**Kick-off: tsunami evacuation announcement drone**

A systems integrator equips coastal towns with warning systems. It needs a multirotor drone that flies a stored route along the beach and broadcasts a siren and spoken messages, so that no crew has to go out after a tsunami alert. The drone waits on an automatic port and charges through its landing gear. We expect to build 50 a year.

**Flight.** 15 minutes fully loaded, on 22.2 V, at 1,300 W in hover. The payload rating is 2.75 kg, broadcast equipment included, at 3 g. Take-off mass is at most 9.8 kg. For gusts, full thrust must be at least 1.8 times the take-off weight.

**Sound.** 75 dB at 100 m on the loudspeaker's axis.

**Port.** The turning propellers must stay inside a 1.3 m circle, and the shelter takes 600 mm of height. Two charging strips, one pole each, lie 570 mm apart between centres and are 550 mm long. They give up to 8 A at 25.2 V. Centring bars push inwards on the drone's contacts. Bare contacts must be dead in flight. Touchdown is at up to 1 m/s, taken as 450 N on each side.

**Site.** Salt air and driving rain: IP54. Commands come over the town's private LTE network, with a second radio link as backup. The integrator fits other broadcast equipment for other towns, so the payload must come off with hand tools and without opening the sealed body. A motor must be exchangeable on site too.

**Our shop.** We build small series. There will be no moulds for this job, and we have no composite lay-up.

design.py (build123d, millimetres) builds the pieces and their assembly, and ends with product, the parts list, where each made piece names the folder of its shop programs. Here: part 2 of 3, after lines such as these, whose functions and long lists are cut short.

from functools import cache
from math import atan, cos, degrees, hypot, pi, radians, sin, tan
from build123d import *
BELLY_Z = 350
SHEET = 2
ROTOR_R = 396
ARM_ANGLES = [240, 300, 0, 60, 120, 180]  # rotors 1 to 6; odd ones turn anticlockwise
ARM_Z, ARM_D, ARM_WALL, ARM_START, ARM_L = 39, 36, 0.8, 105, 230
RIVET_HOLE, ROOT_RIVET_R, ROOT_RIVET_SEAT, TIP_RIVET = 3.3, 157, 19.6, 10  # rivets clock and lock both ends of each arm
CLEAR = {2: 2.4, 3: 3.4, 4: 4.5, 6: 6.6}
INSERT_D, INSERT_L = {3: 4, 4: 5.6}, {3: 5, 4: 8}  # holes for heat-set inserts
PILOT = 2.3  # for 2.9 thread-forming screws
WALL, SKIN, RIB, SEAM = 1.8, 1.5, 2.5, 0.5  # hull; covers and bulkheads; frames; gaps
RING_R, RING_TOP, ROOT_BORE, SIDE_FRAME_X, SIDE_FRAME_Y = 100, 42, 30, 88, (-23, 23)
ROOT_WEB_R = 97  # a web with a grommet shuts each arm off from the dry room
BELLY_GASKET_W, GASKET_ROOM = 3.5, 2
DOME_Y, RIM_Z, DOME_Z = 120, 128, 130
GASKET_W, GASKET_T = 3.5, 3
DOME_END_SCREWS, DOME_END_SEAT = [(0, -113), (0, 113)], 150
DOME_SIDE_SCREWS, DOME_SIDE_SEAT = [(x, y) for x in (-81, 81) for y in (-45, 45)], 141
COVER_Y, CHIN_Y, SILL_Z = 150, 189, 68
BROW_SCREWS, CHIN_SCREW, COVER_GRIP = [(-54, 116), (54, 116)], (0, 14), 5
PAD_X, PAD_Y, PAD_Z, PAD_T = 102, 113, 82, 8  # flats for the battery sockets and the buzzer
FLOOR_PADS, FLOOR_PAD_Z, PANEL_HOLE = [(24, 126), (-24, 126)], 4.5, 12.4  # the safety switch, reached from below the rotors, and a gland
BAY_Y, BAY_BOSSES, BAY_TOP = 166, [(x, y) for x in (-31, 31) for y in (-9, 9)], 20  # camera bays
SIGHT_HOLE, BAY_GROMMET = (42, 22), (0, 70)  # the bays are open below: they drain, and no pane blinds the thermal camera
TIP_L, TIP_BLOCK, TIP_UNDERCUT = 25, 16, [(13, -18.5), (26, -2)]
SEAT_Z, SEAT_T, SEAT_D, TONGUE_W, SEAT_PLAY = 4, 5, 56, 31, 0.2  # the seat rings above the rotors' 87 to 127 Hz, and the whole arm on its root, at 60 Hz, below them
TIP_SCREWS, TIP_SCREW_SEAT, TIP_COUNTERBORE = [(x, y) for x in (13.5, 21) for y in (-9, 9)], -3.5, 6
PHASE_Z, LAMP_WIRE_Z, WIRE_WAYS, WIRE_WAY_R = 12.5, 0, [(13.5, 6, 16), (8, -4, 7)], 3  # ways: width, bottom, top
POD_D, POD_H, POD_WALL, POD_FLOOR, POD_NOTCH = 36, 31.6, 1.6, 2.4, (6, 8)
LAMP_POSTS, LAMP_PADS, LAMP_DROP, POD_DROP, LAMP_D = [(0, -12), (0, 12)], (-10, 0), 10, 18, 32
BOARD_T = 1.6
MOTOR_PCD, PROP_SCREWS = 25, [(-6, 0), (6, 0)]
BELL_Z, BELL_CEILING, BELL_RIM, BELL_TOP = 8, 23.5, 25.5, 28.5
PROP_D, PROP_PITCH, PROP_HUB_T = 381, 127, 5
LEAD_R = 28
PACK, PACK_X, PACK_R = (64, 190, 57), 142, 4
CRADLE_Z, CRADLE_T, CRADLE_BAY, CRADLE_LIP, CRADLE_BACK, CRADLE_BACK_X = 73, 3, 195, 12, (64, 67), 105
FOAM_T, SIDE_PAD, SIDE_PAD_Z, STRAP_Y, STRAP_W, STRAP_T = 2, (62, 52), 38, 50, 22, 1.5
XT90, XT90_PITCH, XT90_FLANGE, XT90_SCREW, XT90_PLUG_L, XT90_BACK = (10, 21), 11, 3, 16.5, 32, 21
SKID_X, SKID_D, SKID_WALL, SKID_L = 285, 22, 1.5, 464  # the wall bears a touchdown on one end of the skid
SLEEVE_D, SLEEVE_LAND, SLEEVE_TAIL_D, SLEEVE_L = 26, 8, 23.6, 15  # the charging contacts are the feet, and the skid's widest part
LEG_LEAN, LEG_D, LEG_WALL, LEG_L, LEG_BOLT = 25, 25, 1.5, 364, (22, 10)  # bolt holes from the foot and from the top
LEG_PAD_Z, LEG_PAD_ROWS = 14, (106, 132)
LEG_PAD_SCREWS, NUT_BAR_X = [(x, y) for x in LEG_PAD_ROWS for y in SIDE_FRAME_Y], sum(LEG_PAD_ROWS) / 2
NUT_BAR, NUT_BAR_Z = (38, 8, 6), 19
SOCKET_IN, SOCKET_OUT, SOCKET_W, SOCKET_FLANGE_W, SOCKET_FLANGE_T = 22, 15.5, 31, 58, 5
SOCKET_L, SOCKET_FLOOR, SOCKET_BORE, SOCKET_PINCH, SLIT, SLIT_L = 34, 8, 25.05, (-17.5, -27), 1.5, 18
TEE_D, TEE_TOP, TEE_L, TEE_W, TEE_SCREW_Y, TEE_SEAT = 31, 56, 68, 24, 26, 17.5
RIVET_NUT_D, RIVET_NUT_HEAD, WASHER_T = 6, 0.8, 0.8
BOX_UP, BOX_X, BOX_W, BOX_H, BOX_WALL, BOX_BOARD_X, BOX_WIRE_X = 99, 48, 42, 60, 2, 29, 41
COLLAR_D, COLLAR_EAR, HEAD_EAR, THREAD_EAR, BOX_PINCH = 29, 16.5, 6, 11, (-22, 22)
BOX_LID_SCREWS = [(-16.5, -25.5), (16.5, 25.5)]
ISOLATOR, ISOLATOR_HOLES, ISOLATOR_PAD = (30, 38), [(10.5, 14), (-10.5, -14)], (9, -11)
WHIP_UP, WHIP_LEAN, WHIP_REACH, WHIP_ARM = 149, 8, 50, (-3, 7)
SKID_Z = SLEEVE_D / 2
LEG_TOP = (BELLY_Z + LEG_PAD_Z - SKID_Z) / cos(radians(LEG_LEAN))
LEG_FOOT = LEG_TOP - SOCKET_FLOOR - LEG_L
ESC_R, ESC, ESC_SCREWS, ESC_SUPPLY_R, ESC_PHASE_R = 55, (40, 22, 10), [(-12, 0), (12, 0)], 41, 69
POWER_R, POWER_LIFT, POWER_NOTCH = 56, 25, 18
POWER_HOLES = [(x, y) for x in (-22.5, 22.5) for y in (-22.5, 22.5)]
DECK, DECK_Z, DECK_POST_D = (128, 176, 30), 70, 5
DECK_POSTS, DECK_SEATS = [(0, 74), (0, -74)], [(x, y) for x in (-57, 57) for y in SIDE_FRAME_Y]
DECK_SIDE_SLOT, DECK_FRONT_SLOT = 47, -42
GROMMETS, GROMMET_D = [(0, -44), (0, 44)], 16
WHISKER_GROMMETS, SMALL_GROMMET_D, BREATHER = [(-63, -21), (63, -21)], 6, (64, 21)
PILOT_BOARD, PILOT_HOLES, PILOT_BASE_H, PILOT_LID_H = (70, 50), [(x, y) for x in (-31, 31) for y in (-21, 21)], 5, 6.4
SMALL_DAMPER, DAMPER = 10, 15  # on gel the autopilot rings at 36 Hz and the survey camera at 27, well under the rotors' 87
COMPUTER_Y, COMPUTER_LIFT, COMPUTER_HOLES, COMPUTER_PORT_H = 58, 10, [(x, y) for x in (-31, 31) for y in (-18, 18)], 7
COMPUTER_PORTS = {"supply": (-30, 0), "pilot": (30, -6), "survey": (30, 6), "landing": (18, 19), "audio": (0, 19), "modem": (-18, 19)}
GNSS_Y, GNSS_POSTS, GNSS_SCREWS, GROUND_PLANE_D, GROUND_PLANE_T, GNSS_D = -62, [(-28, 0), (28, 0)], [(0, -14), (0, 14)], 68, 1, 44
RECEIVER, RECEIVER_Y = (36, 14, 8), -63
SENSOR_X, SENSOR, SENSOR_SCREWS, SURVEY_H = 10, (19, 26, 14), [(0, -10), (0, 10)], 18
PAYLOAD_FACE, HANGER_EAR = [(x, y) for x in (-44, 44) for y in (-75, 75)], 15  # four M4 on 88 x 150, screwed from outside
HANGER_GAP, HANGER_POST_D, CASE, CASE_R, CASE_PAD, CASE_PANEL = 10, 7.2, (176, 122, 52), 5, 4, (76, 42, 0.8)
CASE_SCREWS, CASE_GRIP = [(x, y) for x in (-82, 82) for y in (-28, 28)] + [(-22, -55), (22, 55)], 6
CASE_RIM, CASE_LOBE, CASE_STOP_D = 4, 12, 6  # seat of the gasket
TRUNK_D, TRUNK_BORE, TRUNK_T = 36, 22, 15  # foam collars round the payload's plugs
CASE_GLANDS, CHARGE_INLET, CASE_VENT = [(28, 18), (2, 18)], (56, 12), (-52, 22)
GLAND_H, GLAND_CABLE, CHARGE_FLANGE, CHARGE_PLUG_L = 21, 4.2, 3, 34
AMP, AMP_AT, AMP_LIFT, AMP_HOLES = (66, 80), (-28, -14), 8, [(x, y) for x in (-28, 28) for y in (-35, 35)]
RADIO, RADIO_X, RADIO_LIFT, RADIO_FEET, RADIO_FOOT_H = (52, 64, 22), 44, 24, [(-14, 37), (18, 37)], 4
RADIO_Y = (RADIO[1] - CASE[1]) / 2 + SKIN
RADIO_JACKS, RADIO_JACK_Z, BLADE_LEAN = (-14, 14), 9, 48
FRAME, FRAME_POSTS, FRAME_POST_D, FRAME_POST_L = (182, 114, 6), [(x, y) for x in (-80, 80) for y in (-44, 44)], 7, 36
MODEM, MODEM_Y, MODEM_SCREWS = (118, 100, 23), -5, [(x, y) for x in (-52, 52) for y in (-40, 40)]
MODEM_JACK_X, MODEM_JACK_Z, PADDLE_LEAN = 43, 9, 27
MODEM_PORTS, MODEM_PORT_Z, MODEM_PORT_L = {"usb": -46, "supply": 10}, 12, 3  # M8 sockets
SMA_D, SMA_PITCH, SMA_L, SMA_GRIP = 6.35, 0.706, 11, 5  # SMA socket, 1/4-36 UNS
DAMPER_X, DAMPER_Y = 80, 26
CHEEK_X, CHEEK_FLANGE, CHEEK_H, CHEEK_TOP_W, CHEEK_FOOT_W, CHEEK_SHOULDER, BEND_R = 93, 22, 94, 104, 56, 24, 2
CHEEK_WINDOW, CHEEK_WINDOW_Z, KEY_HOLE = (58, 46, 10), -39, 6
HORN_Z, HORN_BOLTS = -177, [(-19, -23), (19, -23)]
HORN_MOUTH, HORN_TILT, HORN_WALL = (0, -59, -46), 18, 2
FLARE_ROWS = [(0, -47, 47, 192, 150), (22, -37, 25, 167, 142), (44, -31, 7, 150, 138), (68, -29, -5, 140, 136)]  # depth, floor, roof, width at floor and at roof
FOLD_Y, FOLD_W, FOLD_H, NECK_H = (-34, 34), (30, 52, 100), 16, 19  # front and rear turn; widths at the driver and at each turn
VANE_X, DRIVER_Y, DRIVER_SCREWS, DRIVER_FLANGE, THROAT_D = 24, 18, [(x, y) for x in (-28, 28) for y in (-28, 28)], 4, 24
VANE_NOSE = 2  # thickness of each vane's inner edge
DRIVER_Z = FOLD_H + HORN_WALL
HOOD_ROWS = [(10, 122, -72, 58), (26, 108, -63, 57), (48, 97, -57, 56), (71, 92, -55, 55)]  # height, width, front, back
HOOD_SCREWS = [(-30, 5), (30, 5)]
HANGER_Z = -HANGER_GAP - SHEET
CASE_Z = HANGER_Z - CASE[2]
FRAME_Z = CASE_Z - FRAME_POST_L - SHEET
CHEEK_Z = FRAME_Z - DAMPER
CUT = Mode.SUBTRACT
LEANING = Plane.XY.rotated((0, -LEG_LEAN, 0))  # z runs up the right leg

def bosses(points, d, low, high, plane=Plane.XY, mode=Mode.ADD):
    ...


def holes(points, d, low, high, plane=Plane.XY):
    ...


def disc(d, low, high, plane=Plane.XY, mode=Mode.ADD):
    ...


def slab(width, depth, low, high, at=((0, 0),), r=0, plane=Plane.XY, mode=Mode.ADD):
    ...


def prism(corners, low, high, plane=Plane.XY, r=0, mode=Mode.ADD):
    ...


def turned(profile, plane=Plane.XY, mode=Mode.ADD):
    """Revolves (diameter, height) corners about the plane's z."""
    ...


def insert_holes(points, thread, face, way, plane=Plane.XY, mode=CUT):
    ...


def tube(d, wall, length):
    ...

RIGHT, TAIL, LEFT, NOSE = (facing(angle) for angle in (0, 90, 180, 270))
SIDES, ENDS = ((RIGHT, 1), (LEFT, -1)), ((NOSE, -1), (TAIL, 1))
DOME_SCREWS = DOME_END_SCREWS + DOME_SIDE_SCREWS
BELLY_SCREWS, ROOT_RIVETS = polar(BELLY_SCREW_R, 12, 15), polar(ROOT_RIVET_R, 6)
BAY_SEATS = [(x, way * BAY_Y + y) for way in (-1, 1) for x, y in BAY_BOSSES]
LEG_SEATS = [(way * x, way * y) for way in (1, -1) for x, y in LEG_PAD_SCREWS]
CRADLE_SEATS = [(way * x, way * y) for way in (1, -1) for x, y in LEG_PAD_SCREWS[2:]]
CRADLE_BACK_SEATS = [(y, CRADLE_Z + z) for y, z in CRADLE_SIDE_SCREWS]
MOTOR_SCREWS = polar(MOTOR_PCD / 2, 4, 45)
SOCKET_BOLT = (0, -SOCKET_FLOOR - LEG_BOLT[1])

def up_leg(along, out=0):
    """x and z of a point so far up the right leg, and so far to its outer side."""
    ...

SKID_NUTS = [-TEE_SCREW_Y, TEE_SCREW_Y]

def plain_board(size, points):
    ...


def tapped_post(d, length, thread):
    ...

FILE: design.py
def make_satellite_receiver():
    with BuildPart() as puck:
        disc(GNSS_D, 0, 14)
        fillet(puck.edges().group_by(Axis.Z)[-1], 5)
        slab(14, 6, 0, 8, [(0, GNSS_D / 2 - 2)])
        holes(GNSS_SCREWS, 3, 0, 5)
    return puck.part


def make_backup_receiver():
    with BuildPart() as receiver:
        slab(*RECEIVER[:2], 0, RECEIVER[2], r=2)
    return receiver.part


def make_survey_camera():
    with BuildPart() as camera:
        slab(72, 28, 0, SHEET, r=4)
        slab(44, 28, -7, SURVEY_H, r=3)
        bosses([(-SENSOR_X, 0), (SENSOR_X, 0)], 15, -12.5, -7)  # daylight and infrared lenses
        holes(BAY_BOSSES, 3.2, 0, SHEET)
    return camera.part


def make_sensor_bracket():
    with BuildPart() as bracket:
        slab(72, 28, 0, SHEET, r=4)
        holes(BAY_BOSSES, CLEAR[3], 0, SHEET)
        for x in (-SENSOR_X, SENSOR_X):
            holes([(x, 0)], 13, 0, SHEET)
            holes([(x, y) for _, y in SENSOR_SCREWS], CLEAR[2], 0, SHEET)
    return bracket.part


def down_sensor(lenses, d):
    with BuildPart() as sensor:
        slab(*SENSOR[:2], 0, SENSOR[2], r=2)
        bosses(lenses, d, -6, 0)
        holes(SENSOR_SCREWS, 2, 0, 5)
    return sensor.part


def make_safety_switch():
    with BuildPart() as switch:
        turned([(0, -18), (9, -18), (9, -13), (12, -13), (12, 0), (14, 0), (14, 1), (13, 1.5), (9, 1.5), (9, 2.5), (0, 2.5)])
    return switch.part


def make_buzzer():
    with BuildPart() as buzzer:
        turned([(0, -18), (9, -18), (9, -13), (12, -13), (12, 0), (14, 0), (14, 1), (13, 1.5), (3, 1.5), (3, 0), (0, 0)])
    return buzzer.part


def make_breather():
    with BuildPart() as membrane:
        disc(14, 0, 0.4)
    return membrane.part


# ---- Payload

RADIO_SCREWS = [(RADIO_X + x, RADIO_Y + y) for x, y in RADIO_FEET]
CASE_JACKS = [(RADIO_X + x, RADIO_LIFT + RADIO_JACK_Z) for x in RADIO_JACKS]


def make_hanger_plate():
    """The payload case's lid, whose four ears hang it under the belly."""
    x, y = PAYLOAD_FACE[-1]
    with BuildPart() as plate:
        with BuildSketch() as outline:
            RectangleRounded(CASE[0] + 4, CASE[1] + 4, CASE_R + 2)
            with Locations((-x, 0), (x, 0)):
                SlotCenterToCenter(2 * y, HANGER_EAR, rotation=90)
            fillet([v for v in outline.vertices() if abs(v.X) < x + HANGER_EAR and abs(v.Y) < y - 1], 4)
        extrude(amount=SHEET)
        holes(PAYLOAD_FACE, CLEAR[4], 0, SHEET)
        holes(CASE_SCREWS, 4.2, 0, SHEET)  # M3 clinch nuts
        holes(GROMMETS, TRUNK_BORE, 0, SHEET)
    return plate.part


def make_plug_collar():
    with BuildPart() as collar:
        tube(TRUNK_D, (TRUNK_D - TRUNK_BORE) / 2, TRUNK_T)
    return collar.part


def case_rim(low, high):
    """A band round the wall, with a lobe round each screw."""
    width, depth, _ = CASE
    with BuildSketch(Plane.XY.offset(low)) as rim:
        RectangleRounded(width, depth, CASE_R)
        RectangleRounded(width - 2 * CASE_RIM, depth - 2 * CASE_RIM, 2, mode=CUT)
        with Locations(*CASE_SCREWS):
            RectangleRounded(CASE_LOBE, CASE_LOBE, 4)
    extrude(rim.sketch, high - low)


def make_case_gasket():
    with BuildPart() as gasket:
        case_rim(0, GASKET_T)
        holes(CASE_SCREWS, CASE_STOP_D + 0.4, 0, GASKET_T)
    return gasket.part


def make_payload_case():
    width, depth, height = CASE
    seats, rim, wall = [(AMP_AT[0] - y, AMP_AT[1] + x) for x, y in AMP_HOLES], height - GASKET_ROOM, depth / 2
    with BuildPart() as case:
        slab(width, depth, 0, rim, r=CASE_R)
        slab(width - 2 * SKIN, depth - 2 * SKIN, SKIN, rim, r=CASE_R - SKIN, mode=CUT)
        slab(*CASE_PANEL[:2], wall, wall + CASE_PANEL[2], [(0, rim / 2)], 3, NOSE)
        case_rim(rim - RIB, rim)
        slab(15, 20, 0, CASE_PAD, FRAME_POSTS, 4)
        bosses(CASE_SCREWS, 10, 0, rim)
        bosses(CASE_SCREWS, CASE_STOP_D, rim, height)  # these stops set the gasket's squeeze
        holes(CASE_SCREWS, 7, 0, height - CASE_GRIP)
        holes(CASE_SCREWS, CLEAR[3], 0, height)
        holes(FRAME_POSTS, CLEAR[4], 0, CASE_PAD)
        for points, lift in ((seats, AMP_LIFT), (RADIO_SCREWS, RADIO_LIFT)):
            bosses(points, 8, 0, lift)
            insert_holes(points, 3, lift, -1)
        holes(CASE_JACKS, SMA_D + 0.35, wall - SKIN, wall, NOSE)
        holes(CASE_JACKS, 12.5, wall, wall + CASE_PANEL[2], NOSE)
        holes([CHARGE_INLET, CASE_VENT], PANEL_HOLE, wall - SKIN, wall, NOSE)
        holes(CASE_GLANDS, PANEL_HOLE, wall - SKIN, wall, TAIL)
    return case.part


def make_charge_socket():
    with BuildPart() as socket:
        turned([(0, -12), (10, -12), (10, -7), (12, -7), (12, 0), (17, 0), (17, CHARGE_FLANGE), (12, CHARGE_FLANGE), (12, CHARGE_FLANGE + 7), (0, CHARGE_FLANGE + 7)])
    return socket.part


def make_charge_plug():
    with BuildPart() as plug:
        turned([(12, 0), (17, 0), (17, 11), (14.5, 12), (14.5, CHARGE_PLUG_L - 6), (10, CHARGE_PLUG_L), (0, CHARGE_PLUG_L), (0, 8), (12, 8)])
    return plug.part


def make_case_vent():
    with BuildPart() as vent:
        turned([(0, -7), (12, -7), (12, 0), (15, 0), (15, 6), (12, 7.5), (0, 7.5)])
        hexagon(16, 1, 4)
    return vent.part


def make_amplifier_board():
    return plain_board(AMP, AMP_HOLES)


def make_telemetry_radio():
    with BuildPart() as radio:
        slab(*RADIO[:2], 0, RADIO[2], r=2)
        slab(14, 14, 0, RADIO_FOOT_H, RADIO_FEET, 3)
        holes(RADIO_FEET, 3.2, 0, RADIO_FOOT_H)
        bosses([(x, RADIO_JACK_Z) for x in RADIO_JACKS], SMA_D, 0, RADIO[1] / 2 + SMA_L, NOSE)
    return radio.part


def make_frame_post():
    return tapped_post(FRAME_POST_D, FRAME_POST_L, 4)


def make_frame_plate():
    with BuildPart() as plate:
        slab(*FRAME[:2], 0, SHEET, r=FRAME[2])
        slab(92, 88, 0, SHEET, [(0, -2)], 8, mode=CUT)
        slab(14, 76, 0, SHEET, [(way * 64, 0) for way in (-1, 1)], 5, mode=CUT)
        holes(FRAME_POSTS + [(x, y) for x in (-DAMPER_X, DAMPER_X) for y in (-DAMPER_Y, DAMPER_Y)], CLEAR[4], 0, SHEET)
        holes([(x, y + MODEM_Y) for x, y in MODEM_SCREWS], CLEAR[3], 0, SHEET)
    return plate.part


def make_modem():
    with BuildPart() as modem:
        slab(*MODEM[:2], 0, MODEM[2], r=4)
        chamfer(modem.edges().group_by(Axis.Z)[-1], 1.5)
        bosses([(-MODEM_JACK_X, MODEM_JACK_Z), (MODEM_JACK_X, MODEM_JACK_Z)], SMA_D, 0, MODEM[1] / 2 + SMA_L, NOSE)
        bosses([(-x, MODEM_PORT_Z) for x in MODEM_PORTS.values()], 11, 0, MODEM[1] / 2 + MODEM_PORT_L, TAIL)
        holes(MODEM_SCREWS, 3, 0, 5)
    return modem.part


def knuckle_aerial(knuckle, outline, r, eye=0):
    """An SMA aerial folded square at its knuckle; z is the socket's axis, and the blade hangs toward -y. outline: (distance, width)."""
    with BuildPart() as aerial:
        turned([(SMA_D, 0), (9, 0), (9, 8), (12, 10), (12, knuckle + 4), (9, knuckle + 6), (0, knuckle + 6), (0, SMA_GRIP), (SMA_D, SMA_GRIP)])
        prism([(-w / 2, -s) for s, w in outline] + [(w / 2, -s) for s, w in reversed(outline)], knuckle - 3.5, knuckle + 3.5, r=r)
        if eye:
            holes([(0, -eye)], 4, 0, 2 * knuckle)
    return aerial.part


def make_paddle_aerial():
    return knuckle_aerial(21, [(0, 11), (40, 12), (80, 23), (176, 24), (186, 14)], 4, eye=175)


def make_blade_aerial():
    return knuckle_aerial(15, [(0, 10), (30, 12), (75, 18), (112, 14), (132, 6)], 2)


CHEEK_OUTLINE = [(-CHEEK_TOP_W / 2, 0), (-CHEEK_TOP_W / 2, -CHEEK_SHOULDER), (-CHEEK_FOOT_W / 2, -CHEEK_H), (CHEEK_FOOT_W / 2, -CHEEK_H), (CHEEK_TOP_W / 2, -CHEEK_SHOULDER), (CHEEK_TOP_W / 2, 0)]
CHEEK_BOLTS = [(y, HORN_Z + z - CHEEK_Z) for y, z in HORN_BOLTS]
CHEEK_FOOT_R = 8


def make_horn_cheek():
    """The origin lies where the flange's top meets the plane of the cheek's inner face."""
    with BuildPart() as cheek:
        with BuildSketch(Plane.XZ) as angle:
            Polygon((-CHEEK_FLANGE, 0), (-CHEEK_FLANGE, -SHEET), (0, -SHEET), (0, -CHEEK_H), (SHEET, -CHEEK_H), (SHEET, 0), align=None)
            fillet(angle.vertices().sort_by_distance((0, -SHEET, 0))[0], BEND_R)
            fillet(angle.vertices().sort_by_distance((SHEET, 0, 0))[0], BEND_R + SHEET)
        extrude(amount=CHEEK_TOP_W / 2, both=True)
        with BuildSketch(Plane.YZ) as side:
            Polygon(*CHEEK_OUTLINE, align=None)
            fillet(side.vertices().group_by(Axis.Y)[0], CHEEK_FOOT_R)
        extrude(amount=CHEEK_FLANGE, both=True, mode=Mode.INTERSECT)
        holes([(DAMPER_X - CHEEK_X, y) for y in (-DAMPER_Y, DAMPER_Y)], CLEAR[4], -SHEET, 0)
        holes(CHEEK_BOLTS, CLEAR[4], 0, SHEET, Plane.YZ)
        holes([(DAMPER_X - CHEEK_X, y) for _, y in FRAME_POSTS[:2]], KEY_HOLE, -SHEET, 0)  # horn, modem and frame come off as one
        slab(*CHEEK_WINDOW[:2], 0, SHEET, [(0, CHEEK_WINDOW_Z)], CHEEK_WINDOW[2], Plane.YZ, CUT)
    return cheek.part


def horn_passage(inset):
    """Re-entrant: forward over the deck, back under it, and forward again into a flare that looks down. 285 long, for a cut-off of 340 Hz."""
    mouth = Plane(HORN_MOUTH, (1, 0, 0), (0, -cos(radians(HORN_TILT)), -sin(radians(HORN_TILT))))
    (front, rear), (first, second, third), wall = FOLD_Y, (width - 2 * inset for width in FOLD_W), HORN_WALL - inset
    low = -HORN_WALL - FOLD_H
    neck = low - HORN_WALL - NECK_H
    with BuildPart() as passage:
        rows = [(mouth.offset(-depth), *rest) for depth, *rest in FLARE_ROWS] + [(Plane.XZ.offset(-rear), neck - HORN_WALL, low, FOLD_W[2], FOLD_W[2])]
        for stretch in (rows[:-1], rows[-2:]):
            for plane, floor, roof, below, above in stretch:
                with BuildSketch(plane) as section:
                    Polygon((inset - below / 2, floor + inset), (below / 2 - inset, floor + inset), (above / 2 - inset, roof - inset), (inset - above / 2, roof - inset), align=None)
                    fillet(section.vertices(), 6 - inset)
            loft()
        if inset:  # two vanes part the flare into three cells
            for way in (-1, 1):
                prism([(way * (VANE_X + x), y) for x, y in ((6, -42), (8, -42), (4, -4), (VANE_NOSE / 2, 12), (-VANE_NOSE / 2, 12), (-3, -4))], -100, 0, mode=CUT)
        for back, width, floor in ((DRIVER_Y + THROAT_D / 2 + 1 + wall, first, 0), (rear, third, low)):
            prism([(-second / 2, front), (second / 2, front), (width / 2, back), (-width / 2, back)], floor - wall, floor + FOLD_H + wall)
        for y, way, width, floor, roof in ((front, -1, second, low, FOLD_H), (rear, 1, third, neck, -HORN_WALL)):
            with BuildSketch(Plane.YZ):
                with BuildLine():
                    turn = ThreePointArc((y, floor - wall), (y + way * ((roof - floor) / 2 + wall), (floor + roof) / 2), (y, roof + wall))
                    Line(turn @ 1, turn @ 0)
                make_face()
            extrude(amount=width / 2, both=True)
    return passage.part


def make_horn():
    _, width, front, back = HOOD_ROWS[0]
    seats = [(x, y + DRIVER_Y) for x, y in DRIVER_SCREWS]
    with BuildPart() as horn:
        add(horn_passage(0))
        slab(width, back - front, -HORN_WALL, 0, [(0, (front + back) / 2)], 8)
        bosses(seats, 11, 0, DRIVER_Z)
        slab(68, 68, FOLD_H, DRIVER_Z, [(0, DRIVER_Y)], 6)
        for side, way in SIDES:
            bosses(HORN_BOLTS, 11, 60, CHEEK_X, side)
            for y, z in HORN_BOLTS:
                prism([(way * 45, -1), (way * 60, -1), (way * CHEEK_X, z + 3), (way * CHEEK_X, z - 3), (way * 66, z - 20), (way * 45, z - 20)], -y - RIB / 2, -y + RIB / 2, Plane.XZ)
            slab(9, 8, 0, 9, [(way * (width / 2 - SKIN - 4.7), y) for y, _ in HOOD_SCREWS])
        add(horn_passage(HORN_WALL), mode=CUT)
        holes([(0, DRIVER_Y)], THROAT_D, FOLD_H, DRIVER_Z)
        insert_holes(seats, 4, DRIVER_Z, -1)
        for side in (RIGHT, LEFT):
            insert_holes(HORN_BOLTS, 4, CHEEK_X, -1, side)
            holes(HOOD_SCREWS, PILOT, 45, width / 2, side)
    return horn.part


def make_driver_hood():
    skirt, width, front, back = HOOD_ROWS[0]
    with BuildPart() as hood:
        for inset, mode in ((0, Mode.ADD), (SKIN, CUT)):
            for z, wide, fore, aft in HOOD_ROWS:
                with BuildSketch(Plane.XY.offset(min(z, HOOD_ROWS[-1][0] - inset))):
                    with Locations((0, (fore + aft) / 2)):
                        RectangleRounded(wide - 2 * inset, aft - fore - 2 * inset, 8 - inset)
            loft(mode=mode)
            slab(width - 2 * inset, back - front - 2 * inset, 0, skirt, [(0, (front + back) / 2)], 8 - inset, mode=mode)
        holes(HOOD_SCREWS, 3.2, -width, width, RIGHT)
        slab(6, 2 * DRIVER_Z + 24, back - 6, back, r=2.5, plane=TAIL, mode=CUT)  # way for the driver's lead
    return hood.part


def make_horn_driver():
    with BuildPart() as driver:
        slab(68, 68, 0, DRIVER_FLANGE, r=6)
        turned([(0, 0), (66, 0), (66, 16), (62, 16), (62, 36), (66, 36), (66, 44), (58, 48), (0, 48)])
        disc(THROAT_D, 0, 10, mode=CUT)  # one-inch throat
        holes(DRIVER_SCREWS, CLEAR[4], 0, DRIVER_FLANGE)
    return driver.part


# ---- Standard parts

def hexagon(flats, low, high, mode=Mode.ADD):
    with BuildSketch(Plane.XY.offset(low)) as sketch:
        RegularPolygon(flats / 2, 6, major_radius=False)
    extrude(sketch.sketch, high - low, mode=mode)


def shank(d, length):
    return [(0, -length), (0.76 * d, -length), (d, 0.12 * d - length)]


def cap_screw(d, length):
    head, key = {2: (3.8, 1.5), 3: (5.5, 2.5), 4: (7, 3)}[d]
    with BuildPart() as screw:
        turned(shank(d, length) + [(d, 0), (head, 0), (head, 0.9 * d), (0.9 * head, d), (0, d)])
        hexagon(key, 0.45 * d, d, CUT)
    return screw.part


def button_screw(d, length):
    with BuildPart() as screw:
        turned(shank(d, length) + [(d, 0), (1.9 * d, 0), (1.9 * d, 0.08 * d), (1.73 * d, 0.22 * d), (0.85 * d, 0.55 * d), (0, 0.55 * d)])
        hexagon({3: 2, 4: 2.5}[d], 0.22 * d, d, CUT)
    return screw.part


def countersunk_screw(d, length):
    with BuildPart() as screw:
        turned(shank(d, length) + [(d, -0.62 * d), (2.24 * d, 0), (0, 0)])
        hexagon(2, -0.44 * d, 0, CUT)
    return screw.part


def tapping_screw(length):
    with BuildPart() as screw:
        turned([(0, -length), (0.6, -length), (2.9, 2.3 - length), (2.9, 0), (5.5, 0), (5.5, 1.4), (3.6, 2.4), (0, 2.4)])
        slab(2.8, 0.6, 1.1, 2.4, mode=CUT)
        slab(0.6, 2.8, 1.1, 2.4, mode=CUT)
    return screw.part


def nut(d, flats, height, collar=0):
    with BuildPart() as part:
        hexagon(flats, 0, height)
        if collar:
            disc(flats - 0.4, height, collar)
        disc(d, 0, max(height, collar), mode=CUT)
    return part.part


def ring(bore, d, low, high):
    with BuildPart() as part:
        turned([(bore, low), (d, low), (d, high), (bore, high)])
    return part.part


def insert(d):
    return ring(d, INSERT_D[d], -INSERT_L[d], 0)


def clinch_nut(d, spigot, outside, height):
    with BuildPart() as part:
        turned([(d, -0.9), (spigot, -0.9), (spigot, 0), (outside, 0), (outside, height), (d, height)])
    return part.part


def make_rivet_nut():
    with BuildPart() as part:
        turned([(4, -9), (RIVET_NUT_D, -9), (RIVET_NUT_D, 0), (9, 0), (9, RIVET_NUT_HEAD), (4, RIVET_NUT_HEAD)])
    return part.part


def standoff(length):
    with BuildPart() as part:
        hexagon(5.5, 0, length)
        turned(shank(3, 6) + [(3, 0), (0, 0)])
        disc(3, length - 6, length, mode=CUT)
    return part.part


def grommet(hole, bore, flange):
    with BuildPart() as part:
        turned([(bore, -1.5), (flange, -1.5), (flange, 0), (hole, 0), (hole, SHEET), (flange, SHEET), (flange, SHEET + 1.5), (bore, SHEET + 1.5)])
    return part.part


def blind_rivet(grip):
    with BuildPart() as part:
        turned([(0, -grip - 3.2), (3.2, -grip - 3.2), (4.6, -grip - 1.2), (4.4, -grip - 0.3), (RIVET_HOLE, -grip - 0.1), (RIVET_HOLE, 0), (6.7, 0), (6.7, 0.4), (3, 1.3), (0, 1.3)])
    return part.part


def make_hanger_standoff():
    with BuildPart() as part:
        disc(HANGER_POST_D, 0, HANGER_GAP + SHEET)
        disc(4, 0, 7, mode=CUT)
    return part.part


def make_cable_gland():
    """Drawn tightened on its cable."""
    with BuildPart() as part:
        turned([(0, -7), (12, -7), (12, 0), (14.6, 0), (14.6, 15), (13, 19), (9, GLAND_H), (0, GLAND_H)])
        hexagon(15, 1, 5)
        hexagon(15, 6, 13.5)
        turned([(0, -7), (7.8, -7), (7.8, 11), (GLAND_CABLE, 14), (GLAND_CABLE, 19), (7, GLAND_H), (0, GLAND_H)], mode=CUT)
    return part.part


def make_small_damper():
    with BuildPart() as part:
        turned(shank(3, 6) + [(3, 0), (8, 0), (8, 1), (5.5, 2.5), (5.5, 4.5), (8, 6), (8, SMALL_DAMPER), (0, SMALL_DAMPER)])
        disc(3, SMALL_DAMPER - 3.6, SMALL_DAMPER, mode=CUT)
    return part.part


def make_horn_damper():
    with BuildPart() as part:
        turned([(0, 0), (11, 0), (11, 2), (15, 5), (15, DAMPER - 5), (11, DAMPER - 2), (11, DAMPER), (0, DAMPER)])
        disc(4, 0, 4.8, mode=CUT)
        disc(4, DAMPER - 4.8, DAMPER, mode=CUT)
    return part.part


# ---- Where each copy stands

OVER = Rot(180, 0, 0)
BODY = Pos(0, 0, BELLY_Z)
HANDS = [Rot(0, 0, 0), Rot(0, 0, 180)]  # right, left
ARMS = [BODY * Rot(0, 0, angle) for angle in ARM_ANGLES]
TIPS = [arm * Pos(ARM_START + ARM_L, 0, ARM_Z) for arm in ARMS]
MOTORS = [arm * Pos(ROTOR_R, 0, ARM_Z + SEAT_Z + SEAT_T) for arm in ARMS]
BLADE_ANGLES = [75, 105, 35, 40, 140, 0]
BELLS = [motor * Rot(0, 0, blade - arm) for motor, blade, arm in zip(MOTORS, BLADE_ANGLES, ARM_ANGLES)]
LAMPS = [motor * Pos(0, 0, -SEAT_T - LAMP_DROP) * OVER for motor in MOTORS]
CRADLES = [hand * BODY * Pos(PACK_X, 0, CRADLE_Z) for hand in HANDS]
INLETS = [BODY * side.location * Pos(-way * PAD_Y, PAD_Z, PAD_X) for side, way in SIDES]
SKIDS = [hand * Pos(SKID_X, 0, SKID_Z) for hand in HANDS]
LEGS = [skid * LEANING.location for skid in SKIDS]
BOXES = [leg * Pos(0, 0, BOX_UP) * Rot(0, LEG_LEAN, 0) for leg in LEGS]
WHIP_BRACKET = LEGS[0] * Pos(0, 0, WHIP_UP) * Rot(0, LEG_LEAN, 0)
WHIP = WHIP_BRACKET * Rot(0, -WHIP_LEAN, 0) * Pos(-WHIP_REACH, 0, WHIP_ARM[1])
ISOLATORS = [box * RIGHT.location * Pos(0, 0, BOX_BOARD_X) * turn for box, turn in zip(BOXES, HANDS[::-1])]
POWER = BODY * Pos(0, 0, SHEET + POWER_LIFT)
DECK_TOP = BODY * Pos(0, 0, DECK_Z + SHEET)
AUTOPILOT = DECK_TOP * Pos(0, 0, SMALL_DAMPER + PILOT_BASE_H)
COMPUTER = DECK_TOP * Pos(0, COMPUTER_Y, COMPUTER_LIFT)
GNSS = DECK_TOP * Pos(0, GNSS_Y, DECK_Z - SHEET + GROUND_PLANE_T)
SURVEY = BODY * Pos(0, -BAY_Y, BAY_TOP + SMALL_DAMPER)
BRACKET = BODY * Pos(0, BAY_Y, BAY_TOP)
SWITCH, HULL_GLAND = (BODY * Pos(x, y, FLOOR_PAD_Z) * OVER for x, y in FLOOR_PADS)
BUZZER = BODY * LEFT.location * Pos(-PAD_Y, PAD_Z, PAD_X)
HANGER, CASE_FLOOR, FRAME_PLATE, HORN = (BODY * Pos(0, 0, z) for z in (HANGER_Z, CASE_Z, FRAME_Z, HORN_Z))
AMPLIFIER = CASE_FLOOR * Pos(*AMP_AT, AMP_LIFT) * Rot(0, 0, 90)
RADIO_SEAT = CASE_FLOOR * Pos(RADIO_X, RADIO_Y, RADIO_LIFT)
CHARGE, VENT = (CASE_FLOOR * NOSE.location * Pos(*point, CASE[1] / 2) for point in (CHARGE_INLET, CASE_VENT))
GLANDS = [HULL_GLAND] + [CASE_FLOOR * TAIL.location * Pos(*point, CASE[1] / 2) for point in CASE_GLANDS]
DRIVER = HORN * Pos(0, DRIVER_Y, DRIVER_Z)
MODEM_SEAT = FRAME_PLATE * Pos(0, MODEM_Y, SHEET)
DAMPERS = [(x, y) for x in (DAMPER_X, -DAMPER_X) for y in (-DAMPER_Y, DAMPER_Y)]
BODY_SIDES, BODY_ENDS, HORN_SIDES = ([base * plane.location for plane, _ in planes] for base, planes in ((BODY, SIDES), (BODY, ENDS), (HORN, SIDES)))
LEG_FRONTS = [leg * NOSE.location for leg in LEGS]
LEG_BOLTS = [(front * Pos(0, up), half) for up, half in ((LEG_TOP + SOCKET_BOLT[1], SOCKET_W / 2), (LEG_FOOT + LEG_BOLT[0], TEE_D / 2 + 0.5)) for front in LEG_FRONTS]


def on(frames, z=0, points=((0, 0),), turn=Rot(0, 0, 0)):
    """Places at the points of each frame, at height z."""
    return [frame * Pos(x, y, z) * turn for frame in (frames if isinstance(frames, list) else [frames]) for x, y in points]


AT = {
    "Hull": on(BODY), "Dome": on(BODY), "Nose cover": on(BODY), "Tail cover": on(BODY),
    "Dome gasket": on(BODY, RIM_Z),
    "Hull insert": on(BODY, SHEET, BELLY_SCREWS, OVER) + on(BODY, DOME_Z, DOME_SCREWS) + on(BODY, BAY_TOP, BAY_SEATS) + on(BODY, CRADLE_Z, CRADLE_SEATS) + on(BODY, DECK_Z, DECK_SEATS)
    + on(BODY_ENDS, COVER_Y, BROW_SCREWS) + on(BODY_ENDS, CHIN_Y, [CHIN_SCREW]) + on(BODY_SIDES, CRADLE_BACK_X, CRADLE_BACK_SEATS) + on(INLETS, 0, [(0, -XT90_SCREW), (0, XT90_SCREW)]),
    "Nut bar": on([hand * BODY for hand in HANDS], NUT_BAR_Z, [(NUT_BAR_X, y) for y in SIDE_FRAME_Y]),
    "Dome end screw": on(BODY, DOME_END_SEAT, DOME_END_SCREWS),
    "Dome side screw": on(BODY, DOME_SIDE_SEAT, DOME_SIDE_SCREWS),

    "Cover screw": on(BODY_ENDS, COVER_Y + COVER_GRIP, BROW_SCREWS) + on(BODY_ENDS, CHIN_Y + COVER_GRIP, [CHIN_SCREW]),

    "Arm": on(ARMS, ARM_Z, [(ARM_START, 0)], Rot(0, 90, 0)),
    "Arm tip": TIPS,
    "Root rivet": on(ARMS, ARM_Z - ROOT_RIVET_SEAT, [(ROOT_RIVET_R, 0)], OVER),
    "Tip rivet": [tip * Pos(-TIP_RIVET, 0) * end.location * Pos(0, 0, ARM_D / 2) for tip in TIPS for end, _ in ENDS],
    "Motor seat": on(MOTORS, -SEAT_T),
    "Seat screw": on(TIPS, TIP_SCREW_SEAT, TIP_SCREWS, OVER),
    "Motor base": MOTORS, "Stator winding": MOTORS, "Motor bell": BELLS,
    "Motor screw": on(MOTORS, -SEAT_T, MOTOR_SCREWS, OVER),
    "Propeller anticlockwise": on(BELLS[0::2], BELL_TOP),
    "Propeller clockwise": on(BELLS[1::2], BELL_TOP),
    "Propeller plate": on(BELLS, BELL_TOP + PROP_HUB_T),
    "Propeller screw": on(BELLS, BELL_TOP + PROP_HUB_T + SHEET, PROP_SCREWS),
    "Lamp standoff": on(MOTORS, -SEAT_T, LAMP_POSTS, OVER),
    "Lamp board": LAMPS,
    "Pod standoff": on(LAMPS, BOARD_T, LAMP_POSTS),
    "Lamp pod": on(LAMPS, BOARD_T + POD_DROP + POD_FLOOR, turn=OVER),
    "Pod screw": on(LAMPS, BOARD_T + POD_DROP + POD_FLOOR, LAMP_POSTS),

    "Belly plate": on(BODY), "Belly gasket": on(BODY, SHEET), "Breather": on(BODY, SHEET, [BREATHER]),
    "Belly screw": on(BODY, 0, BELLY_SCREWS, OVER),
    "Grommet": on(BODY, 0, GROMMETS) + on(BODY_ENDS, COVER_Y - SHEET, [BAY_GROMMET]) + on(ARMS, ARM_Z, [(ROOT_WEB_R + SHEET, 0)], Rot(0, -90, 0)),
    "Small grommet": on(BODY, 0, WHISKER_GROMMETS) + on(BOXES, BOX_H / 2 - BOX_WALL, [(BOX_WIRE_X, -ISOLATOR_PAD[0])]) + on(BOXES, BOX_WALL - BOX_H / 2, [(BOX_WIRE_X, ISOLATOR_PAD[0])], OVER),
    "Speed controller": on(ARMS, SHEET, [(ESC_R, 0)]),
    "Controller screw": on(ARMS, 0, [(ESC_R + x, y) for x, y in ESC_SCREWS], OVER),
    "Power board spacer": on(BODY, SHEET, POWER_HOLES),
    "Power board": [POWER],
    "Power board screw": on(POWER, BOARD_T, POWER_HOLES),
    "Deck post": on(BODY, SHEET, DECK_POSTS) + on(DECK_TOP * Pos(0, GNSS_Y), 0, GNSS_POSTS),
    "Post foot screw": on(BODY, 0, POWER_HOLES + DECK_POSTS, OVER),
    "Deck": on(BODY, DECK_Z),
    "Deck screw": on(DECK_TOP, 0, DECK_POSTS + DECK_SEATS),
    "Small damper": on(DECK_TOP, 0, PILOT_HOLES) + on(SURVEY, -SMALL_DAMPER, BAY_BOSSES),
    "Damper nut": on(DECK_TOP, -SHEET, PILOT_HOLES, OVER),
    "Autopilot base": on(AUTOPILOT, -PILOT_BASE_H), "Autopilot board": [AUTOPILOT], "Autopilot lid": on(AUTOPILOT, BOARD_T),
    "Autopilot screw": on(AUTOPILOT, BOARD_T + PILOT_LID_H, PILOT_HOLES),
    "Computer": [COMPUTER],
    "Computer spacer": on(COMPUTER, -COMPUTER_LIFT, COMPUTER_HOLES),
    "Computer screw": on(COMPUTER, -COMPUTER_LIFT - SHEET, COMPUTER_HOLES, OVER) + on(COMPUTER, BOARD_T, COMPUTER_HOLES),
    "Ground plane": on(GNSS, -GROUND_PLANE_T), "Satellite receiver": [GNSS],
    "Mast screw": on(DECK_TOP * Pos(0, GNSS_Y), -SHEET, GNSS_POSTS, OVER) + on(GNSS, 0, GNSS_POSTS),
    "Receiver screw": on(GNSS, -GROUND_PLANE_T, GNSS_SCREWS, OVER),
    "Backup receiver": on(DECK_TOP, 0, [(0, RECEIVER_Y)]),
    "Survey camera": [SURVEY],
    "Camera screw": on(SURVEY, SHEET, BAY_BOSSES),
    "Sensor bracket": [BRACKET],
    "Landing camera": on(BRACKET, SHEET, [(SENSOR_X, 0)]), "Rangefinder": on(BRACKET, SHEET, [(-SENSOR_X, 0)]),
    "Sensor screw": on(on(BRACKET, 0, [(SENSOR_X, 0), (-SENSOR_X, 0)]), 0, SENSOR_SCREWS, OVER),
    "Bracket screw": on(BRACKET, SHEET, BAY_BOSSES),
    "Safety switch": [SWITCH], "Buzzer": [BUZZER],
    "Panel nut": on(SWITCH, -SHEET, turn=OVER) + on(BUZZER, -PAD_T, turn=OVER) + on([CHARGE, VENT], -SKIN, turn=OVER),
    "Cable gland": GLANDS, "Gland nut": on(HULL_GLAND, -SHEET, turn=OVER) + on(GLANDS[1:], -SKIN, turn=OVER),

    "Battery cradle": CRADLES,
    "Cradle screw": on(BODY, CRADLE_Z + CRADLE_T, CRADLE_SEATS) + on(BODY_SIDES, CRADLE_BACK_X + CRADLE_T, CRADLE_BACK_SEATS),
    "Battery pad": on(CRADLES, CRADLE_T), "Side pad": on(BODY_SIDES, CRADLE_BACK_X + CRADLE_T, [(0, CRADLE_Z + SIDE_PAD_Z)]),
    "Battery": on(CRADLES, CRADLE_T + FOAM_T),
    "Battery strap": on(CRADLES, 0, [(0, -STRAP_Y), (0, STRAP_Y)]),
    "Battery socket": INLETS, "Battery plug": on(INLETS, XT90_FLANGE),
    "Inlet screw": on(INLETS, XT90_FLANGE, [(0, -XT90_SCREW), (0, XT90_SCREW)]),

    "Leg socket": on(LEGS, LEG_TOP),
    "Socket screw": on(BODY, LEG_PAD_Z - SOCKET_FLANGE_T, LEG_SEATS, OVER),
    "Leg": on(LEGS, LEG_FOOT),
    "Pinch screw": on(LEG_FRONTS, SOCKET_W / 2, [(SOCKET_PINCH[0], LEG_TOP + SOCKET_PINCH[1])]),
    "Leg bolt": [bolt * Pos(0, 0, half + WASHER_T) for bolt, half in LEG_BOLTS],
    "Leg nut": [bolt * OVER * Pos(0, 0, half + WASHER_T) for bolt, half in LEG_BOLTS],
    "Leg washer": [bolt * turn * Pos(0, 0, half) for bolt, half in LEG_BOLTS for turn in (HANDS[0], OVER)] + on(SKIDS, TEE_SEAT, [(0, -TEE_SCREW_Y), (0, TEE_SCREW_Y)]),
    "Skid tee": SKIDS, "Skid": SKIDS,
    "Rivet nut": on(SKIDS, SKID_D / 2, [(0, y) for y in SKID_NUTS]),
    "Tee screw": on(SKIDS, TEE_SEAT + WASHER_T, [(0, -TEE_SCREW_Y), (0, TEE_SCREW_Y)]),
    "Contact sleeve": [skid * end.location * Pos(0, 0, SKID_L / 2 - SLEEVE_L) for skid in SKIDS for end, _ in ENDS],
    "Skid plug": [skid * end.location * Pos(0, 0, SKID_L / 2) for skid in SKIDS for end, _ in ENDS],
    "Leg box": BOXES, "Isolator board": ISOLATORS,
    "Isolator screw": on(ISOLATORS, BOARD_T, ISOLATOR_HOLES),
    "Leg box lid": on([box * RIGHT.location for box in BOXES], BOX_X),
    "Lid screw": on([box * RIGHT.location for box in BOXES], BOX_X + BOX_WALL, BOX_LID_SCREWS),
    "Collar screw": on([box * NOSE.location for box in BOXES], HEAD_EAR, [up_leg(along, -COLLAR_EAR) for along in BOX_PINCH]) + on(WHIP_BRACKET * NOSE.location, HEAD_EAR, [up_leg(2, COLLAR_EAR)]),
    "Whip bracket": [WHIP_BRACKET], "Whip aerial": [WHIP], "Whip washer": on(WHIP, WHIP_ARM[0] - WHIP_ARM[1], turn=OVER), "Whip nut": on(WHIP, WHIP_ARM[0] - WHIP_ARM[1] - 1.6, turn=OVER),

    "Hanger plate": [HANGER],
    "Hanger standoff": on(HANGER, SHEET, PAYLOAD_FACE),
    "Hanger screw": on(HANGER, 0, PAYLOAD_FACE, OVER),
    "Hanger nut": on(HANGER, SHEET, CASE_SCREWS),
    "Plug collar": on(HANGER, SHEET, GROMMETS),
    "Telemetry radio": [RADIO_SEAT],
    "Radio screw": on(RADIO_SEAT, RADIO_FOOT_H, RADIO_FEET),
    "Jack nut": on(CASE_FLOOR * NOSE.location, CASE[1] / 2, CASE_JACKS),
    "Payload case": [CASE_FLOOR], "Case gasket": on(HANGER, -GASKET_ROOM),
    "Charge socket": [CHARGE], "Charge plug": on(CHARGE, CHARGE_FLANGE), "Case vent": [VENT],
    "Case screw": on(HANGER, -CASE_GRIP, CASE_SCREWS, OVER),
    "Case insert": on(AMPLIFIER, 0, AMP_HOLES) + on(RADIO_SEAT, 0, RADIO_FEET),
    "Amplifier board": [AMPLIFIER],
    "Amplifier screw": on(AMPLIFIER, BOARD_T, AMP_HOLES),
    "Frame post": on(FRAME_PLATE, SHEET, FRAME_POSTS),
    "Frame screw": on(CASE_FLOOR, CASE_PAD, FRAME_POSTS) + on(FRAME_PLATE, 0, FRAME_POSTS, OVER),
    "Frame plate": [FRAME_PLATE], "Modem": [MODEM_SEAT],
    "Modem screw": on(MODEM_SEAT, -SHEET, MODEM_SCREWS, OVER),
    "Horn damper": on(FRAME_PLATE, -DAMPER, DAMPERS),
    "Damper screw": on(FRAME_PLATE, SHEET, DAMPERS) + on(FRAME_PLATE, -DAMPER - SHEET, DAMPERS, OVER),
    "Horn cheek": [hand * BODY * Pos(CHEEK_X, 0, CHEEK_Z) for hand in HANDS],
    "Horn": [HORN], "Driver hood": [HORN], "Horn driver": [DRIVER],
    "Horn insert": on(DRIVER, 0, DRIVER_SCREWS) + on(HORN_SIDES, CHEEK_X, HORN_BOLTS),
    "Driver screw": on(DRIVER, DRIVER_FLANGE, DRIVER_SCREWS),
    "Hood screw": on(HORN_SIDES, HOOD_ROWS[0][1] / 2, HOOD_SCREWS),
    "Horn screw": on(HORN_SIDES, CHEEK_X + SHEET, HORN_BOLTS),
    "Paddle aerial": [MODEM_SEAT * NOSE.location * Pos(way * MODEM_JACK_X, MODEM_JACK_Z, MODEM[1] / 2 + SMA_L - SMA_GRIP) * Rot(0, 0, way * PADDLE_LEAN) for way in (1, -1)],
    "Blade aerial": on(RADIO_SEAT * NOSE.location, RADIO[1] / 2 + SMA_L - SMA_GRIP, [(RADIO_JACKS[1], RADIO_JACK_Z)], Rot(0, 0, BLADE_LEAN)),
}


def at(frame, x=0, y=0, z=0):
    """A point of that frame, in the product's."""
    return [round(v, 2) + 0 for v in (frame * Pos(x, y, z)).position]


def way(frame, x=0, y=0, z=1):
    """A direction of that frame, in the product's."""
    return [round(v, 6) + 0 for v in (frame * Pos(x, y, z)).position - frame.position]


UP, DOWN, FORE, AFT, OUTWARD, INWARD, BACKWARD = [0, 0, 1], [0, 0, -1], [0, -1, 0], [0, 1, 0], [1, 0, 0], [-1, 0, 0], (0, 0, -1)
FLOOR = Location()

# ---- Wiring
# Rail     Source                                Volts  Amps         Feeds
# VBAT     two packs side by side, XT90          22.2   57 in hover  six 40 A speed controllers, 9.5 A each in hover
# VPAY     VBAT, 12 A fuse                       22.2   2, or 8 in   amplifier (3 A fuse), modem (1 A fuse); charge from the skids
# +5V      VBAT, 1 A fuse, power board U2        5      0.6          autopilot, and through its 0.3 A limiters both receivers, radio, rangefinder and buzzer
# +5V_PC   VBAT, 1.5 A fuse, power board U3      5      1.9          computer, and through it both cameras and the autopilot's second supply
# +12V     VBAT, 1 A fuse, power board U4        12     0.2          six lamps
# Load or sensor      Driver or input                    Harness
# motors 1 to 6       sensorless speed controllers       Motor n, Arm n; Controller n; Throttle n and Motor signals from autopilot J2
# lamps 1 to 6        power board J21 to J26             Lamp n
# horn                amplifier J4                       Horn; Audio and Payload audio from the computer
# modem               computer, USB; amplifier J5        Modem data, Modem supply
# GNSS and compass    autopilot J3                       Satellite
# rangefinder         autopilot J7                       Rangefinder
# cameras             computer, USB                      Survey camera, Landing camera
# safety switch       autopilot J8: opens the gate U5    Safety switch; without their signals the controllers stop the motors
# buzzer              autopilot J9                       Buzzer
# There are no brakes, encoders or fans. VBAT has no fuse but the packs' own protection, as a blown one would drop the aircraft.
# The packs are a matched pair, fitted and charged together; each balances its cells and opens when too hot or cold.
# The charger, 8 A to 25.2 V, is the port's. It starts only if it reads the packs' voltage through the isolators.


PHASES = [(phase, "black", 14) for phase in "UVW"]


def port(board, ref, **more):
    return {"board": board, "ref": ref, **more}


def end(copy, by, frame, point, out, row=None, **more):
    return {"on": copy, "by": by, "at": at(frame, *point), "out": way(frame, *out), **({"row": way(frame, *row)} if row else {}), **more}


def via(frame, *points):
    return [at(frame, *point) for point in points]


def stuck(by, copy, frame, point, along):
    return {"by": by, "on": copy, "at": at(frame, *point), "along": way(frame, *along)}


def tied(copy, frame, point, along):
    return {"tie": copy, "at": at(frame, *point), "along": way(frame, *along)}


def lead(name, after, first, second, run, size, nets, holds=None, pins=None, **laid):
    """A harness between two ends, wired pin to pin. nets: (net, colour, amps); pins: the ways they take, if some stay empty."""
    wires = [[net, f"a.{pin}", f"b.{pin}", f"{size} silicone {colour}", amps] for pin, (net, colour, amps) in zip(pins or range(1, len(nets) + 1), nets)]
    label = {"keyed": f"flag label {name}, and a length that reaches its own socket"}
    return {"name": name, "after": after, "ends": {"a": first | label, "b": second | label}, "holds": holds or {}, "runs": [{"via": ["a", *run, "b"], **laid}], "wires": wires}


def coax(name, after, first, second, run, d, holds):
    return {"name": name, "after": after, "ends": {"a": first, "b": second}, "holds": holds, "runs": [["a", *run, "b"]], "cables": [{"kind": "coax", "d": d, "from": "a", "to": "b"}]}


def cable(name, after, first, second, run, kind, d, nets, holds=None, far_pins=None):
    """The same in one jacket; a screen is joined to the GND core. far_pins: the ways at the second end, if they differ."""
    harness = lead(name, after, first, second, run, "", [], holds)
    del harness["wires"]
    pins = range(1, len(nets) + 1)
    cores = [[net, str(near), str(far), colour, amps] for near, far, (net, colour, amps) in zip(pins, far_pins or pins, nets)]
    return harness | {"cables": [{"kind": kind, "d": d, "from": "a", "to": "b", "cores": cores}]}


def inline(by, mate, frame, point, out, row):
    return {"by": by, "at": at(frame, *point), "out": way(frame, *out), "row": way(frame, *row), "mates": mate}


def gland(n):
    return {"by": f"Cable gland-{n}", "at": at(GLANDS[n - 1], z=GLAND_H - 4.5), "along": way(GLANDS[n - 1])}


def signals(*nets):
    return [(net, colour, 0.01) for net, colour in zip(nets, ("white", "green", "yellow", "blue", "orange", "grey"))]


def powered(rail, amps, *nets):
    return [(rail, "red", amps), *signals(*nets), ("GND", "black", amps)]


def power(ref, **more):
    return port("Power board-1", ref, **more)


def pilot(ref):
    return port("Autopilot board-1", ref)


def amplifier(ref):
    return port("Amplifier board-1", ref)


def computer(name, plug):
    x, y = COMPUTER_PORTS[name]
    return end("Computer-1", plug, COMPUTER, (x, y, COMPUTER_PORT_H), UP, AFT if abs(x) > abs(y) else OUTWARD)


def modem(name, plug):
    return end("Modem-1", plug, MODEM_SEAT, (MODEM_PORTS[name], MODEM[1] / 2 + MODEM_PORT_L, MODEM_PORT_Z), AFT, OUTWARD)


def arm_harnesses(n):
    """The arm's lead has the slack to bring the motor's plug out with the seat. Silicone in the root's grommet holds the wires and seals between them."""
    arm, controller, root, tip = ARMS[n - 1], f"Speed controller-{n}", f"Grommet-{n + 4}", ARM_START + ARM_L
    plug, top = (tip - 14, 0, ARM_Z + 10), SHEET + ESC[2]
    return [
        lead(f"Controller {n}", "Power board screw-4", end(controller, "lead", arm, (ESC_SUPPLY_R, 1, top), UP, AFT, pitch=5), power(f"J1{n}"),
             [100, *via(arm, (51, 0, 21), (61, 0, 31), (61, 0, 50), (54, 0, 59))], "AWG16", powered("VBAT", 9.5)[::-1]),
        lead(f"Throttle {n}", "Power board screw-4", end(controller, "lead", arm, (ESC_SUPPLY_R, -7, top), UP, AFT, pitch=1.5), power(f"J3{n}"),
             [55, *via(arm, (49, -9, 20), (58, -11, 28), (54, -11, 42))], "AWG28", [*signals(f"PWM{n}"), ("GND", "black", 0.01)], cover="twisted"),
        lead(f"Motor {n}", f"Motor screw-{4 * n}", end(f"Stator winding-{n}", "lead", arm, (ROTOR_R - LEAD_R, 0, ARM_Z + PHASE_Z), INWARD, AFT, pitch=3), inline("MR30 3", f"Arm {n}.a", arm, plug, OUTWARD, AFT),
             [8, "seal", 30], "AWG16", PHASES, {"seal": stuck("glue", f"Arm tip-{n}", arm, (tip + TIP_L, 0, ARM_Z + PHASE_Z), INWARD) | {"after": "Seat screw-24"}}),
        lead(f"Arm {n}", "Belly screw-12", inline("MR30 3", f"Motor {n}.b", arm, plug, INWARD, AFT), end(controller, "MR30 3", arm, (ESC_PHASE_R, 0, top), UP, AFT),
             [272, *via(arm, *[(285 - 37 * k, -3, ARM_Z - 12 * (-1) ** k) for k in range(5)]), "root", 43, at(arm, 78, 0, ARM_Z - 3)], "AWG16", PHASES,
             {"root": stuck("glue", root, arm, (ROOT_WEB_R - 1.5, -2.5, ARM_Z), INWARD)}),
        lead(f"Lamp {n}", f"Pod standoff-{2 * n}", port(f"Lamp board-{n}", "J1", out=UP), power(f"J2{n}"),
             [32, at(arm, ROTOR_R - 15, 0, ARM_Z), "seal", 266, *via(arm, (tip - 15, 0, ARM_Z), (285, 9, ARM_Z), (135, 7, ARM_Z)), "root", 58, at(arm, 60, 11, ARM_Z + 9)], "AWG26", powered("+12V", 0.06),
             {"seal": stuck("glue", f"Arm tip-{n}", arm, (tip + TIP_L, 0, ARM_Z + LAMP_WIRE_Z - 2), INWARD), "root": stuck("glue", root, arm, (ROOT_WEB_R - 1.5, 4, ARM_Z), INWARD)}, cover="twisted"),
    ]


def side_harnesses(n):
    """n is 1 on the right and 2 on the left."""
    s, box, leg, skid = 3 - 2 * n, BOXES[n - 1], LEGS[n - 1], SKIDS[n - 1]
    plug, pole_net, ways = (s * 9, -106, 57), "CHARGE_OUT" if n == 1 else "CHARGE_IN", {"fore": -1, "aft": 1}
    top = CRADLE_Z + CRADLE_T + FOAM_T + PACK[2]
    poles = {"plus": s * PACK_X - 19, "minus": s * PACK_X + 19}

    def side(*points):
        return via(BODY, *[(s * x, y, z) for x, y, z in points])

    return [
        # both halves are made up on the bench, and plugged together under the hatch
        lead(f"Battery inlet {n}", f"Battery socket-{n}", end(f"Battery socket-{n}", "lead", INLETS[n - 1], (0, 0, -XT90_BACK), BACKWARD, FORE, pitch=XT90_PITCH), inline("XT90 2", f"Main lead {n}.b", BODY, plug, FORE, UP),
             [100, *side((62, -117, 80), (44, -133, 70), (23, -140, 60))], "AWG10", powered("BAT+", 30)),
        lead(f"Main lead {n}", "Power board-1", power(f"J{3 - n}"), inline("XT90 2", f"Battery inlet {n}.b", BODY, plug, AFT, UP) | {"after": "Belly screw-12"},
             [66, *side((9, -31, 48), (9, -52, 55)), "post", 14.5], "AWG10", powered("BAT+", 30), {"post": stuck("tape", "Deck post-2", BODY, (s * 8.1, -72, 57), AFT)}),
        {"name": f"Battery {n}", "after": f"Battery plug-{n}",
         "ends": {**{pole: end(f"Battery-{n}", "lead", BODY, (x, -80, top), UP) for pole, x in poles.items()},
                  "plug": end(f"Battery socket-{n}", "XT90 2", INLETS[n - 1], (0, 0, XT90_FLANGE + XT90_PLUG_L), UP, FORE, drawn=f"Battery plug-{n}")},
         "runs": [[pole, 161 if s * poles[pole] < PACK_X else 146, *side((0.7 * s * poles[pole] + 47, -88, top + 20), (158, y + 10, top + 17), (164, y, top - 12), (166, y, PAD_Z + 26), (157, -PAD_Y, PAD_Z + 4)), "plug"] for pole, y in (("plus", -119), ("minus", -111))],
         "wires": [["BAT+", "plus.1", "plug.1", "AWG10 silicone red", 30], ["GND", "minus.1", "plug.2", "AWG10 silicone black", 30]]},
        {"name": f"Skid {n}", "after": "Small grommet-6",
         "ends": {"box": port(f"Isolator board-{n}", f"J{3 - n}"), "fork": {"by": "splice", "at": at(skid, 1, 10, 45), "along": DOWN},
                  **{name: end(f"Contact sleeve-{2 * n - (y < 0)}", "solder", skid, (0, y * (SKID_L / 2 - SLEEVE_L + 3), SLEEVE_TAIL_D / 2 + 1), (0, -y, 0)) for name, y in ways.items()}},
         "holds": {f"{name} {far}": tied(f"Skid-{n}", skid, (0, y * far, SKID_D / 2 + 1.3), AFT) for name, y in ways.items() for far in (70, 185)},
         "runs": [["box", 41, *via(box, (BOX_WIRE_X, 9, -20), (BOX_WIRE_X, 9, -32)), "fork"],
                  *[["fork", 88 - 8 * y, *via(skid, (8, 10 + 12 * y, 32), (4, 40 * y, 22)), f"{name} 70", 115.5, f"{name} 185", 35, name] for name, y in ways.items()]],
         "wires": [[pole_net, "box.1", "fork.1", "AWG16 silicone black", 8], *[[pole_net, "fork.1", f"{name}.1", "AWG18 silicone black", 8] for name in ways]]},
        coax(f"Whisker aerial {n}", "Pinch screw-2", end("Backup receiver-1", "U.FL", DECK_TOP, (s * 15, RECEIVER_Y + 4, RECEIVER[2]), UP, exit=AFT), {"by": "open", "at": [s * 180, -14, 360], "out": [-s * 0.8, 0, -0.6]},
             [90, *side((16, -46, 79), (19, -42, 71), (26, -39, 63), (54, -32, 60)), "knee", 140, *side((63, -21, 18), (63, -21, 0), (72, -21, -7.5), (95, -21, -8.5), (118, -19, -22)), "leg", 55], 1.13,
             {"knee": stuck("tape", "Hull-1", BODY, (s * 64, -25, 45), DOWN), "leg": stuck("tape", f"Leg-{n}", leg, (0, -s * (LEG_D / 2 + 0.7), LEG_TOP - SOCKET_L - 6), OUTWARD)}),
    ]


def box_entry(n):
    return via(BOXES[n - 1], (BOX_WIRE_X - 3, -9, 48), (BOX_WIRE_X, -9, 32), (BOX_WIRE_X, -9, 20))


def taped(x, y):
    return stuck("tape", "Deck-1", DECK_TOP, (x, y, 1.5), AFT)


USB = ("USB_DM", "USB_DP")
AUDIO, TELEMETRY = [*signals("AUDIO_P", "AUDIO_N", "MUTE"), ("GND", "black", 0.01)], powered("+5V_RADIO", 0.2, "RADIO_TX", "RADIO_RX")
SUPPLY_PLUG, AUDIO_PLUG, RADIO_PLUG = (0, 48, -22), (0, 40, -22), (0, -44, -20)  # lowering the payload draws them out of their collars
HARNESSES = [
    *[harness for n in range(1, 7) for harness in arm_harnesses(n)], *side_harnesses(1), *side_harnesses(2),
    lead("Autopilot supply", "Deck screw-6", power("J4"), pilot("J1"), [100, *via(BODY, (-43, -16, 50), (-DECK_SIDE_SLOT, -10, 71), (-46, -8, 97), (-38, -7, 107))], "AWG26",
         [("+5V", "red", 0.35), *powered("+5V", 0.35, "CURRENT", "VOLTAGE"), ("GND", "black", 0.35)]),
    lead("Motor signals", "Deck screw-6", power("J5"), pilot("J2"), [100, *via(BODY, (43, -16, 50), (DECK_SIDE_SLOT, -10, 71), (46, -8, 97), (38, -7, 107))], "AWG28",
         [*signals(*[f"PWM{n}" for n in range(1, 7)]), ("GND", "black", 0.05)]),
    lead("Computer supply", "Computer screw-8", power("J6"), computer("supply", "JST XH 2"), [115, *via(BODY, (-43, 16, 52), (-DECK_SIDE_SLOT, 12, 71), (-45, 25, 94), (-36, 50, 105))], "AWG22", powered("+5V_PC", 1.8)),
    lead("Computer link", "Computer screw-8", pilot("J6"), computer("pilot", "JST GH 4"), [65, *via(BODY, (30, 15, 107), (30, 45, 104))], "AWG28", powered("+5V_PC", 0.15, "PC_TX", "PC_RX")),
    lead("Backup receiver", "Computer screw-8", end("Backup receiver-1", "JST GH 3", DECK_TOP, (-5, RECEIVER_Y, RECEIVER[2]), UP, OUTWARD), pilot("J4"),
         [65, *via(BODY, (-7, -56, 97), (-15, -28, 105))], "AWG28", powered("+5V_RC", 0.08, "SBUS")),
    lead("Safety switch", "Computer screw-8", end("Safety switch-1", "lead", SWITCH, (0, 0, -18), BACKWARD, OUTWARD, pitch=2), pilot("J8"),
         [100, *via(BODY, (28, 120, 55), (40, 96, 76)), "deck", 90, *via(BODY, (42, 45, 80), (36, 32, 100), (23, 22, 106))], "AWG26", [*signals("SAFETY"), ("GND", "black", 0.01)] * 2, {"deck": taped(44, 70)}, cover="twisted"),
    lead("Buzzer", "Computer screw-8", end("Buzzer-1", "lead", BUZZER, (0, 0, -18), BACKWARD, AFT, pitch=4), pilot("J9"),
         [160, *via(BODY, (-62, 108, 88), (-26, 74, 113), (-2, 32, 110))], "AWG28", [("+5V_AUX", "red", 0.02), ("SOUNDER", "black", 0.02)], cover="twisted"),
    cable("Survey camera", "Camera screw-4", end("Survey camera-1", "JST GH 4", SURVEY, (0, -9, SURVEY_H), UP, OUTWARD), computer("survey", "JST GH 4"),
          [170, *via(BODY, (0, -170, 66), (0, -155, 70), (0, -144, 71), (26, -124, 94), (52, -90, 86)), "fore", 62, at(BODY, 62, -30, 78), "aft", 120, *via(BODY, (60, 33, 80), (58, 58, 100), (43, 64, 112))],
          "screened USB cable", 3, powered("+5V_PC", 0.4, *USB), {"fore": taped(57, -60), "aft": taped(58.5, 0)}),
    cable("Landing camera", "Bracket screw-4", end("Landing camera-1", "JST GH 4", BRACKET, (SENSOR_X, 5, SHEET + SENSOR[2]), UP, OUTWARD), computer("landing", "JST GH 4"),
          [155, *via(BODY, (7, 168, 62), (2, 154, 70), (2, 144, 70), (12, 120, 96), (18, 92, 111))], "screened USB cable", 3, powered("+5V_PC", 0.16, *USB)),
